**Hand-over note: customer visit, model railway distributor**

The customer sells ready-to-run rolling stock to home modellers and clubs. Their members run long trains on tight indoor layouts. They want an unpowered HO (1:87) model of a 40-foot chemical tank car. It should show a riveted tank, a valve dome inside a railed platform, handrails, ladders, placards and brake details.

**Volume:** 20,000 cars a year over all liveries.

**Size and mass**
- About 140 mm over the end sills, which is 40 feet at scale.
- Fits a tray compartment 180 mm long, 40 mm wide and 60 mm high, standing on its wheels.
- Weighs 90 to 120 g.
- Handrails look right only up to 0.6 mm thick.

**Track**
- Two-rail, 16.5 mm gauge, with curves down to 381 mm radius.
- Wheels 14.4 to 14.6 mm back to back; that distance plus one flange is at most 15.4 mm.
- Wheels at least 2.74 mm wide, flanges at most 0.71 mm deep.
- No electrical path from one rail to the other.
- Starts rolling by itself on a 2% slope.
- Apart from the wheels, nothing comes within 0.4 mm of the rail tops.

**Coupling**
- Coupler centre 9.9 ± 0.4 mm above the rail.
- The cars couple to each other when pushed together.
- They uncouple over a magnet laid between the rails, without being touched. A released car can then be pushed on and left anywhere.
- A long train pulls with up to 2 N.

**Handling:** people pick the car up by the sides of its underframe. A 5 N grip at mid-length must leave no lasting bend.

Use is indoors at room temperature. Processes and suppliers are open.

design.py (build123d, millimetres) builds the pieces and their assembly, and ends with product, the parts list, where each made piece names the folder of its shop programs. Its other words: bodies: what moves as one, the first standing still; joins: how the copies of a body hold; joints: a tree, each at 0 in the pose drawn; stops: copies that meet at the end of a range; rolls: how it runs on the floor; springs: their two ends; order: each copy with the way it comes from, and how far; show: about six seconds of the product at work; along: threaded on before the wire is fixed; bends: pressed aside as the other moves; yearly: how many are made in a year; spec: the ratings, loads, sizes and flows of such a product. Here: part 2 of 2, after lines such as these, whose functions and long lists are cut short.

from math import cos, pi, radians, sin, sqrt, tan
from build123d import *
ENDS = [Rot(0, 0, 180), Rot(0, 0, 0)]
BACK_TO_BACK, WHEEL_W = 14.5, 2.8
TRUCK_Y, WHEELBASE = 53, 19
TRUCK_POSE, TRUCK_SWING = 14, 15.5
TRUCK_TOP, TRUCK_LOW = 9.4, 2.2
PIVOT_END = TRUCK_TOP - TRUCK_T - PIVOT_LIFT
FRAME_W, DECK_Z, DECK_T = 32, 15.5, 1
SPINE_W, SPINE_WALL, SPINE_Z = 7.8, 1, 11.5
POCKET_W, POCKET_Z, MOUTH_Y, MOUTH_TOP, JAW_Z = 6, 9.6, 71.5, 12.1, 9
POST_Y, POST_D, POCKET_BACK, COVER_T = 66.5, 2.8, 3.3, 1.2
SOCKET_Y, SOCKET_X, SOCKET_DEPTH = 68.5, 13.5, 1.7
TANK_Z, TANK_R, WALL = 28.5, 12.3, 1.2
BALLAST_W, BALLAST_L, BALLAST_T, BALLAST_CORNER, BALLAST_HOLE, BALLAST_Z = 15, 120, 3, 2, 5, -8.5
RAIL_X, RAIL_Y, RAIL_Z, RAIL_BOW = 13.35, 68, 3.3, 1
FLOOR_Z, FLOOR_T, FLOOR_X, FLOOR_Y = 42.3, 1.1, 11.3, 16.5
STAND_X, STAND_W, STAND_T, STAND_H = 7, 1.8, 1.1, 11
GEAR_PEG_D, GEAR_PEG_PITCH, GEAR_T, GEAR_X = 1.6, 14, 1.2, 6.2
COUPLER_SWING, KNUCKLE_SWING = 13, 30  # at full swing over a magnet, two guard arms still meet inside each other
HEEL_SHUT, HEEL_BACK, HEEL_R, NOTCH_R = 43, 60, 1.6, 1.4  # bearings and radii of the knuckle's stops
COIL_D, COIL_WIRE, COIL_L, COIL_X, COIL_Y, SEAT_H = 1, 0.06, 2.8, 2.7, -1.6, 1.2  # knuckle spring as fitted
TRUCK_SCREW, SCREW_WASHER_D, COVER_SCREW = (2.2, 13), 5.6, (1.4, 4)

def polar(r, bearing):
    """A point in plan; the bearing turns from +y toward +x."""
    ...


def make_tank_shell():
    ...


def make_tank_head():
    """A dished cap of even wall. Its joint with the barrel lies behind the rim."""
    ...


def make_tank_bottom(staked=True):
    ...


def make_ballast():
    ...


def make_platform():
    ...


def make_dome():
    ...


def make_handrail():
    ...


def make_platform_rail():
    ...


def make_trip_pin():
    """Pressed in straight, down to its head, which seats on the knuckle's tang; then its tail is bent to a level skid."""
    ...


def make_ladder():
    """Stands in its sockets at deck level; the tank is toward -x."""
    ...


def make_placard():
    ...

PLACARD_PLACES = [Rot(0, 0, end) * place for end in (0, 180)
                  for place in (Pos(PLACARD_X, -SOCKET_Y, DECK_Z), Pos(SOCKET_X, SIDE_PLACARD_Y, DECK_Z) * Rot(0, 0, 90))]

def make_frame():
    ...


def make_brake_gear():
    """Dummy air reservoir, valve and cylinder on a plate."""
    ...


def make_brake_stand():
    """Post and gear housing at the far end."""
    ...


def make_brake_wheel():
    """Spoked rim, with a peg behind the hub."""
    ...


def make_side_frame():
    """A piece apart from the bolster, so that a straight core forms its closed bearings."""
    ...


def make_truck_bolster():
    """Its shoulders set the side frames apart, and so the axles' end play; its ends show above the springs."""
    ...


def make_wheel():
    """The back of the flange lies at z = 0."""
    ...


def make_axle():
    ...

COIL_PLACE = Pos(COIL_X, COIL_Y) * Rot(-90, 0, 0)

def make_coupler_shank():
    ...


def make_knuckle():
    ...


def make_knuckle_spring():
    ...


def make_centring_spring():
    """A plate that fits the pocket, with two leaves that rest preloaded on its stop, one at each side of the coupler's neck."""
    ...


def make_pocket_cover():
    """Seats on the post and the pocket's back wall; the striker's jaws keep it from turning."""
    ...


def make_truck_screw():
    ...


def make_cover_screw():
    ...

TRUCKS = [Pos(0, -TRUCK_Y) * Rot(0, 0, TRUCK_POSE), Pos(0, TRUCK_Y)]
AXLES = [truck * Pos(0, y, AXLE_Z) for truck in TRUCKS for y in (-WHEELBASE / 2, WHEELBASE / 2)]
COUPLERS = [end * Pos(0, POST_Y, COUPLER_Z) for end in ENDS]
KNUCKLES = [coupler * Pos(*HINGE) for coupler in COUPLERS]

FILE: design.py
if __name__ == "__main__":
    ballast, handrail, platform_rail, ladder, placard = make_ballast(), make_handrail(), make_platform_rail(), make_ladder(), make_placard()
    bolster, side_frame, axle, wheel, truck_screw = make_truck_bolster(), make_side_frame(), make_axle(), make_wheel(), make_truck_screw()
    shank, knuckle, trip_pin, cover, cover_screw = make_coupler_shank(), make_knuckle(), make_trip_pin(), make_pocket_cover(), make_cover_screw()
    coil, centring_spring, tank_head = make_knuckle_spring(), make_centring_spring(), make_tank_head()
    assembly = Compound(children=[
        Location() * make_frame(),  # Frame-1
        Pos(0, 0, TANK_Z) * make_tank_bottom(),  # Tank bottom-1
        Pos(0, 0, TANK_Z) * make_tank_shell(),  # Tank shell-1
        *[end * Pos(0, 0, TANK_Z) * tank_head for end in ENDS],  # Tank head
        *[Pos(0, 0, TANK_Z + BALLAST_Z + k * BALLAST_T) * ballast for k in range(2)],  # Ballast
        Pos(0, 0, FLOOR_Z) * make_platform(),  # Platform-1
        Pos(0, 0, FLOOR_Z) * make_dome(),  # Dome-1
        *[end * Pos(0, 0, FLOOR_Z) * platform_rail for end in ENDS],  # Platform rail
        *[end * Pos(0, 0, TANK_Z + RAIL_Z) * handrail for end in ENDS],  # Handrail
        *[end * Pos(SOCKET_X, 0, DECK_Z) * ladder for end in ENDS],  # Ladder
        *[place * Rot(90, 0, 0) * placard for place in PLACARD_PLACES],  # Placard
        Pos(0, 0, SPINE_Z - GEAR_T / 2) * make_brake_gear(),  # Brake gear-1
        Pos(STAND_X, SOCKET_Y, DECK_Z) * Rot(90, 0, 0) * make_brake_stand(),  # Brake stand-1
        Pos(STAND_X, SOCKET_Y + STAND_T / 2, DECK_Z + STAND_H) * Rot(-90, 0, 0) * make_brake_wheel(),  # Brake wheel-1
        *[place * bolster for place in TRUCKS],  # Truck bolster
        *[place * side * side_frame for place in TRUCKS for side in ENDS],  # Side frame
        *[place * axle for place in AXLES],  # Axle
        *[place * Rot(0, side, 0) * Pos(0, 0, BACK_TO_BACK / 2) * wheel for place in AXLES for side in (-90, 90)],  # Wheel
        *[end * Pos(0, TRUCK_Y, PIVOT_END) * Rot(180, 0, 0) * truck_screw for end in ENDS],  # Truck screw
        *[place * shank for place in COUPLERS],  # Coupler shank
        *[place * knuckle for place in KNUCKLES],  # Knuckle
        *[place * trip_pin for place in KNUCKLES],  # Trip pin
        *[place * COIL_PLACE * coil for place in KNUCKLES],  # Knuckle spring
        *[end * Pos(0, POST_Y, POCKET_Z) * centring_spring for end in ENDS],  # Centring spring
        *[end * Pos(0, POST_Y, POCKET_Z) * cover for end in ENDS],  # Pocket cover
        *[end * Pos(0, POST_Y, POCKET_Z - COVER_T) * Rot(180, 0, 0) * cover_screw for end in ENDS],  # Cover screw
    ])

def made(folder, material, finish, **more):
    return {"folder": folder, "material": material, "finish": finish, **more}


def way(place, *vector):
    """A direction of a piece, in the car's frame."""
    return list((place * Pos(*vector)).position - place.position)


def put(copies, direction, travel):
    return {"put": copies, "from": direction, "travel": travel}


ORANGE, BLACK, ACETAL = "#cc4a2c plastic", "#1c1d20 plastic", "acetal (POM)"
ABOVE, BELOW = [0, 0, 1], [0, 0, -1]
TWO, FOUR = (1, 2), (1, 2, 3, 4)
product = {
    "name": "HO scale model chemical tank car",
    "yearly": 20000,
    "pieces": {
        "Frame": made("frame", "HIPS", BLACK),
        "Tank bottom": made("tank_bottom", "HIPS", ORANGE, set=True),
        "Tank shell": made("tank_shell", "HIPS", ORANGE),
        "Tank head": made("tank_head", "HIPS", ORANGE),
        "Ballast": made("ballast", "steel DC01", "zinc steel"),
        "Platform": made("platform", "HIPS", BLACK),
        "Dome": made("dome", "HIPS", ORANGE),
        "Platform rail": made("platform_rail", "stainless steel 304", "stainless steel"),
        "Handrail": made("handrail", "stainless steel 304", "stainless steel", flexible=True),
        "Ladder": made("ladder", "HIPS", BLACK),
        "Placard": made("placard", "brass C260", "#3e382b paint"),
        "Brake gear": made("brake_gear", "HIPS", BLACK),
        "Brake stand": made("brake_stand", "HIPS", BLACK),
        "Brake wheel": made("brake_wheel", "HIPS", BLACK),
        "Truck bolster": made("truck_bolster", ACETAL, BLACK),
        "Side frame": made("side_frame", ACETAL, BLACK),
        "Axle": made("axle", "brass C360", "nickel"),
        "Wheel": made("wheel", ACETAL, BLACK),
        "Truck screw": {"bought": "washer-head tapping screw %g x %g" % TRUCK_SCREW, "material": "cold-heading steel C10C", "finish": "blackened steel", "grams": 0.5,
                        "threads": [{"male": True, "d": TRUCK_SCREW[0], "pitch": -0.8, "from": [0, 0, 0], "to": [0, 0, -TRUCK_SCREW[1]]}]},
        "Coupler shank": made("coupler_shank", ACETAL, "#333236 plastic"),
        "Knuckle": made("knuckle", ACETAL, "#333236 plastic"),
        "Trip pin": made("trip_pin", "cold-heading steel C10C", "zinc steel", set=True),  # soft and magnetic
        "Knuckle spring": made("knuckle_spring", "stainless steel 304", "stainless steel"),
        "Centring spring": made("centring_spring", "phosphor bronze", "phosphor bronze", flexible=True),
        "Pocket cover": made("pocket_cover", "HIPS", BLACK),
        "Cover screw": {"bought": "TAPPING %gx%g" % COVER_SCREW},
    },
    "bodies": {
        "car": ["Frame-1"],
        **{f"truck {n}": [f"Truck bolster-{n}", f"Side frame-{2 * n - 1}", f"Side frame-{2 * n}"] for n in TWO},
        **{f"wheelset {n}": [f"Axle-{n}", f"Wheel-{2 * n - 1}", f"Wheel-{2 * n}"] for n in FOUR},
        **{f"coupler {n}": [f"Coupler shank-{n}"] for n in TWO},
        **{f"knuckle {n}": [f"Knuckle-{n}", f"Trip pin-{n}"] for n in TWO},
    },
    "joins": [
        ["Tank bottom-1", "Ballast-2", "stake"],
        # Polystyrene is solvent-cemented; wires and placards take cyanoacrylate
        ["Tank shell-1", "Tank bottom-1", "glue"], *[[f"Tank head-{n}", half, "glue"] for n in TWO for half in ("Tank shell-1", "Tank bottom-1")],
        ["Platform-1", "Tank shell-1", "glue"], ["Dome-1", "Platform-1", "glue"], ["Dome-1", "Tank shell-1", "glue"],
        ["Brake gear-1", "Frame-1", "glue"], ["Brake stand-1", "Frame-1", "glue"], ["Brake wheel-1", "Brake stand-1", "glue"],
        *[[f"Platform rail-{n}", "Platform-1", "glue"] for n in TWO],
        *[[f"Handrail-{n}", "Tank shell-1", "glue"] for n in TWO],
        *[[f"Ladder-{n}", "Frame-1", "glue"] for n in TWO],
        *[[f"Placard-{n}", "Frame-1", "glue"] for n in FOUR],
        *[[f"Wheel-{n}", f"Axle-{(n + 1) // 2}", "press"] for n in range(1, 9)],
        *[[f"Side frame-{n}", f"Truck bolster-{(n + 1) // 2}", "press"] for n in FOUR],
        *[[f"Trip pin-{n}", f"Knuckle-{n}", "press"] for n in TWO],
    ],
    "joints": [
        # A truck also rocks a few degrees on its boss, within its lift
        *[{"name": f"swivel {n}", "type": "hinge", "on": "car", "moves": f"truck {n}", "at": [0, TRUCKS[n - 1].position.Y, TRUCK_TOP], "axis": ABOVE,
           "range": [-TRUCK_SWING - pose, TRUCK_SWING - pose]} for n, pose in zip(TWO, (TRUCK_POSE, 0))],
        *[{"name": f"axle {n}", "type": "hinge", "on": f"truck {(n + 1) // 2}", "moves": f"wheelset {n}", "at": list(place.position), "axis": way(place, 1, 0, 0)}
          for n, place in zip(FOUR, AXLES)],
        *[{"name": f"swing {n}", "type": "hinge", "on": "car", "moves": f"coupler {n}", "at": list(place.position), "axis": ABOVE,
           "range": [-COUPLER_SWING, COUPLER_SWING]} for n, place in zip(TWO, COUPLERS)],
        *[{"name": f"open {n}", "type": "hinge", "on": f"coupler {n}", "moves": f"knuckle {n}", "at": list(place.position), "axis": BELOW,
           "range": [0, KNUCKLE_SWING]} for n, place in zip(TWO, KNUCKLES)],
    ],
    "stops": [
        *[{"joint": f"swivel {n}", "at": side * TRUCK_SWING - pose, "between": [f"Wheel-{wheel}", "Frame-1"]}
          for n, pose, wheels in ((1, TRUCK_POSE, (2, 1)), (2, 0, (7, 8))) for side, wheel in zip((-1, 1), wheels)],
        *[{"joint": f"swing {n}", "at": at, "between": [f"Coupler shank-{n}", "Frame-1"]} for n in TWO for at in (-COUPLER_SWING, COUPLER_SWING)],
        *[{"joint": f"open {n}", "at": at, "between": [f"Knuckle-{n}", f"Coupler shank-{n}"]} for n in TWO for at in (0, KNUCKLE_SWING)],
    ],
    "springs": [{"copy": f"Knuckle spring-{n}", "from": [f"coupler {n}", list((place * COIL_PLACE).position)],
                 "to": [f"knuckle {n}", list((place * COIL_PLACE * Pos(0, 0, COIL_L)).position)]} for n, place in zip(TWO, KNUCKLES)],
    "bends": [[f"Centring spring-{n}", f"Coupler shank-{n}"] for n in TWO],
    "rolls": {"along": [0, -1, 0], "wheels": [[f"axle {n}", f"Wheel-{2 * n}"] for n in FOUR]},
    "order": [
        {"put": ["Frame-1"]},
        put(["Brake gear-1"], BELOW, 10),
        # A knuckle spring is squeezed short to pass between its pegs
        *[step for n, place in zip(TWO, KNUCKLES) for step in (
            {"group": f"coupler {n}", "steps": [{"put": [f"Coupler shank-{n}"]}, put([f"Knuckle-{n}"], way(place, *polar(1, HEEL_SHUT), 0), 6),
                                                put([f"Trip pin-{n}"], ABOVE, 14), put([f"Knuckle spring-{n}"], way(place, 1, 0, 0), 4),
                                                put([f"Centring spring-{n}"], BELOW, 4)]},
            put([f"@coupler {n}"], BELOW, 10))],
        put(["Pocket cover-1", "Pocket cover-2"], BELOW, 10),
        put(["Cover screw-1", "Cover screw-2"], BELOW, 10),
        {"group": "tank", "steps": [
            {"put": ["Tank bottom-1"]}, put(["Ballast-1"], ABOVE, 15), put(["Ballast-2"], ABOVE, 15), put(["Tank shell-1"], ABOVE, 30),
            *[put([f"Tank head-{n}"], way(end, 0, 1, 0), 5) for n, end in zip(TWO, ENDS)]]},
        put(["@tank"], ABOVE, 20),
        *[{"group": f"wheelset {n}", "steps": [{"put": [f"Axle-{n}"]}, put([f"Wheel-{2 * n - 1}"], way(place, -1, 0, 0), 10), put([f"Wheel-{2 * n}"], way(place, 1, 0, 0), 10)]}
          for n, place in zip(FOUR, AXLES)],
        # A truck is built on its side; the second side frame shuts the wheelsets in
        *[step for n, place in zip(TWO, TRUCKS) for step in (
            {"group": f"truck {n}", "steps": [{"put": [f"Side frame-{2 * n - 1}"]}, *[put([copy], way(place, 1, 0, 0), 10) for copy in (
                f"Truck bolster-{n}", f"@wheelset {2 * n - 1}", f"@wheelset {2 * n}", f"Side frame-{2 * n}")]]},
            put([f"@truck {n}"], BELOW, 15))],
        put(["Truck screw-1", "Truck screw-2"], BELOW, 20),
        {"group": "platform", "steps": [{"put": ["Platform-1"]}, put(["Dome-1"], ABOVE, 20), put(["Platform rail-1", "Platform rail-2"], ABOVE, 20)]},
        put(["@platform"], ABOVE, 15),
        *[{"put": [f"Ladder-{n}"], "path": [[0, 0, 2], way(end, 10, 0, 0)]} for n, end in zip(TWO, ENDS)],
        *[put([f"Handrail-{n}"], way(end, 0, 1, 0), 75) for n, end in zip(TWO, ENDS)],
        *[{"put": [f"Placard-{n}"], "path": [[0, 0, 2], way(place, 0, -10, 0)]} for n, place in zip(FOUR, PLACARD_PLACES)],
        {"put": ["Brake stand-1"], "path": [[0, 0, 2], [0, 10, 0]]},
        put(["Brake wheel-1"], [0, 1, 0], 10),
    ],
    "spec": {"size": [160, 34, 54.5], "grams": 115,
             "loads": [{"on": f"Knuckle-{n}", "newtons": 2, "way": way(place, 0, 1, 0)} for n, place in zip(TWO, KNUCKLES)]},
    "show": [
        {"move": {"swivel 1": -TRUCK_POSE}, "seconds": 0.8},
        {"move": {"roll": 40}, "seconds": 1.6},
        {"move": {"open 1": KNUCKLE_SWING, "open 2": KNUCKLE_SWING}, "seconds": 0.6},
        {"move": {"open 1": 0, "open 2": 0}, "seconds": 0.4},
        {"move": {"swing 1": COUPLER_SWING, "swivel 2": -12}, "seconds": 0.6},
        {"move": {"swing 1": 0, "swivel 2": 0}, "seconds": 0.6},
        {"move": {"roll": 0}, "seconds": 1.4},
    ],
}
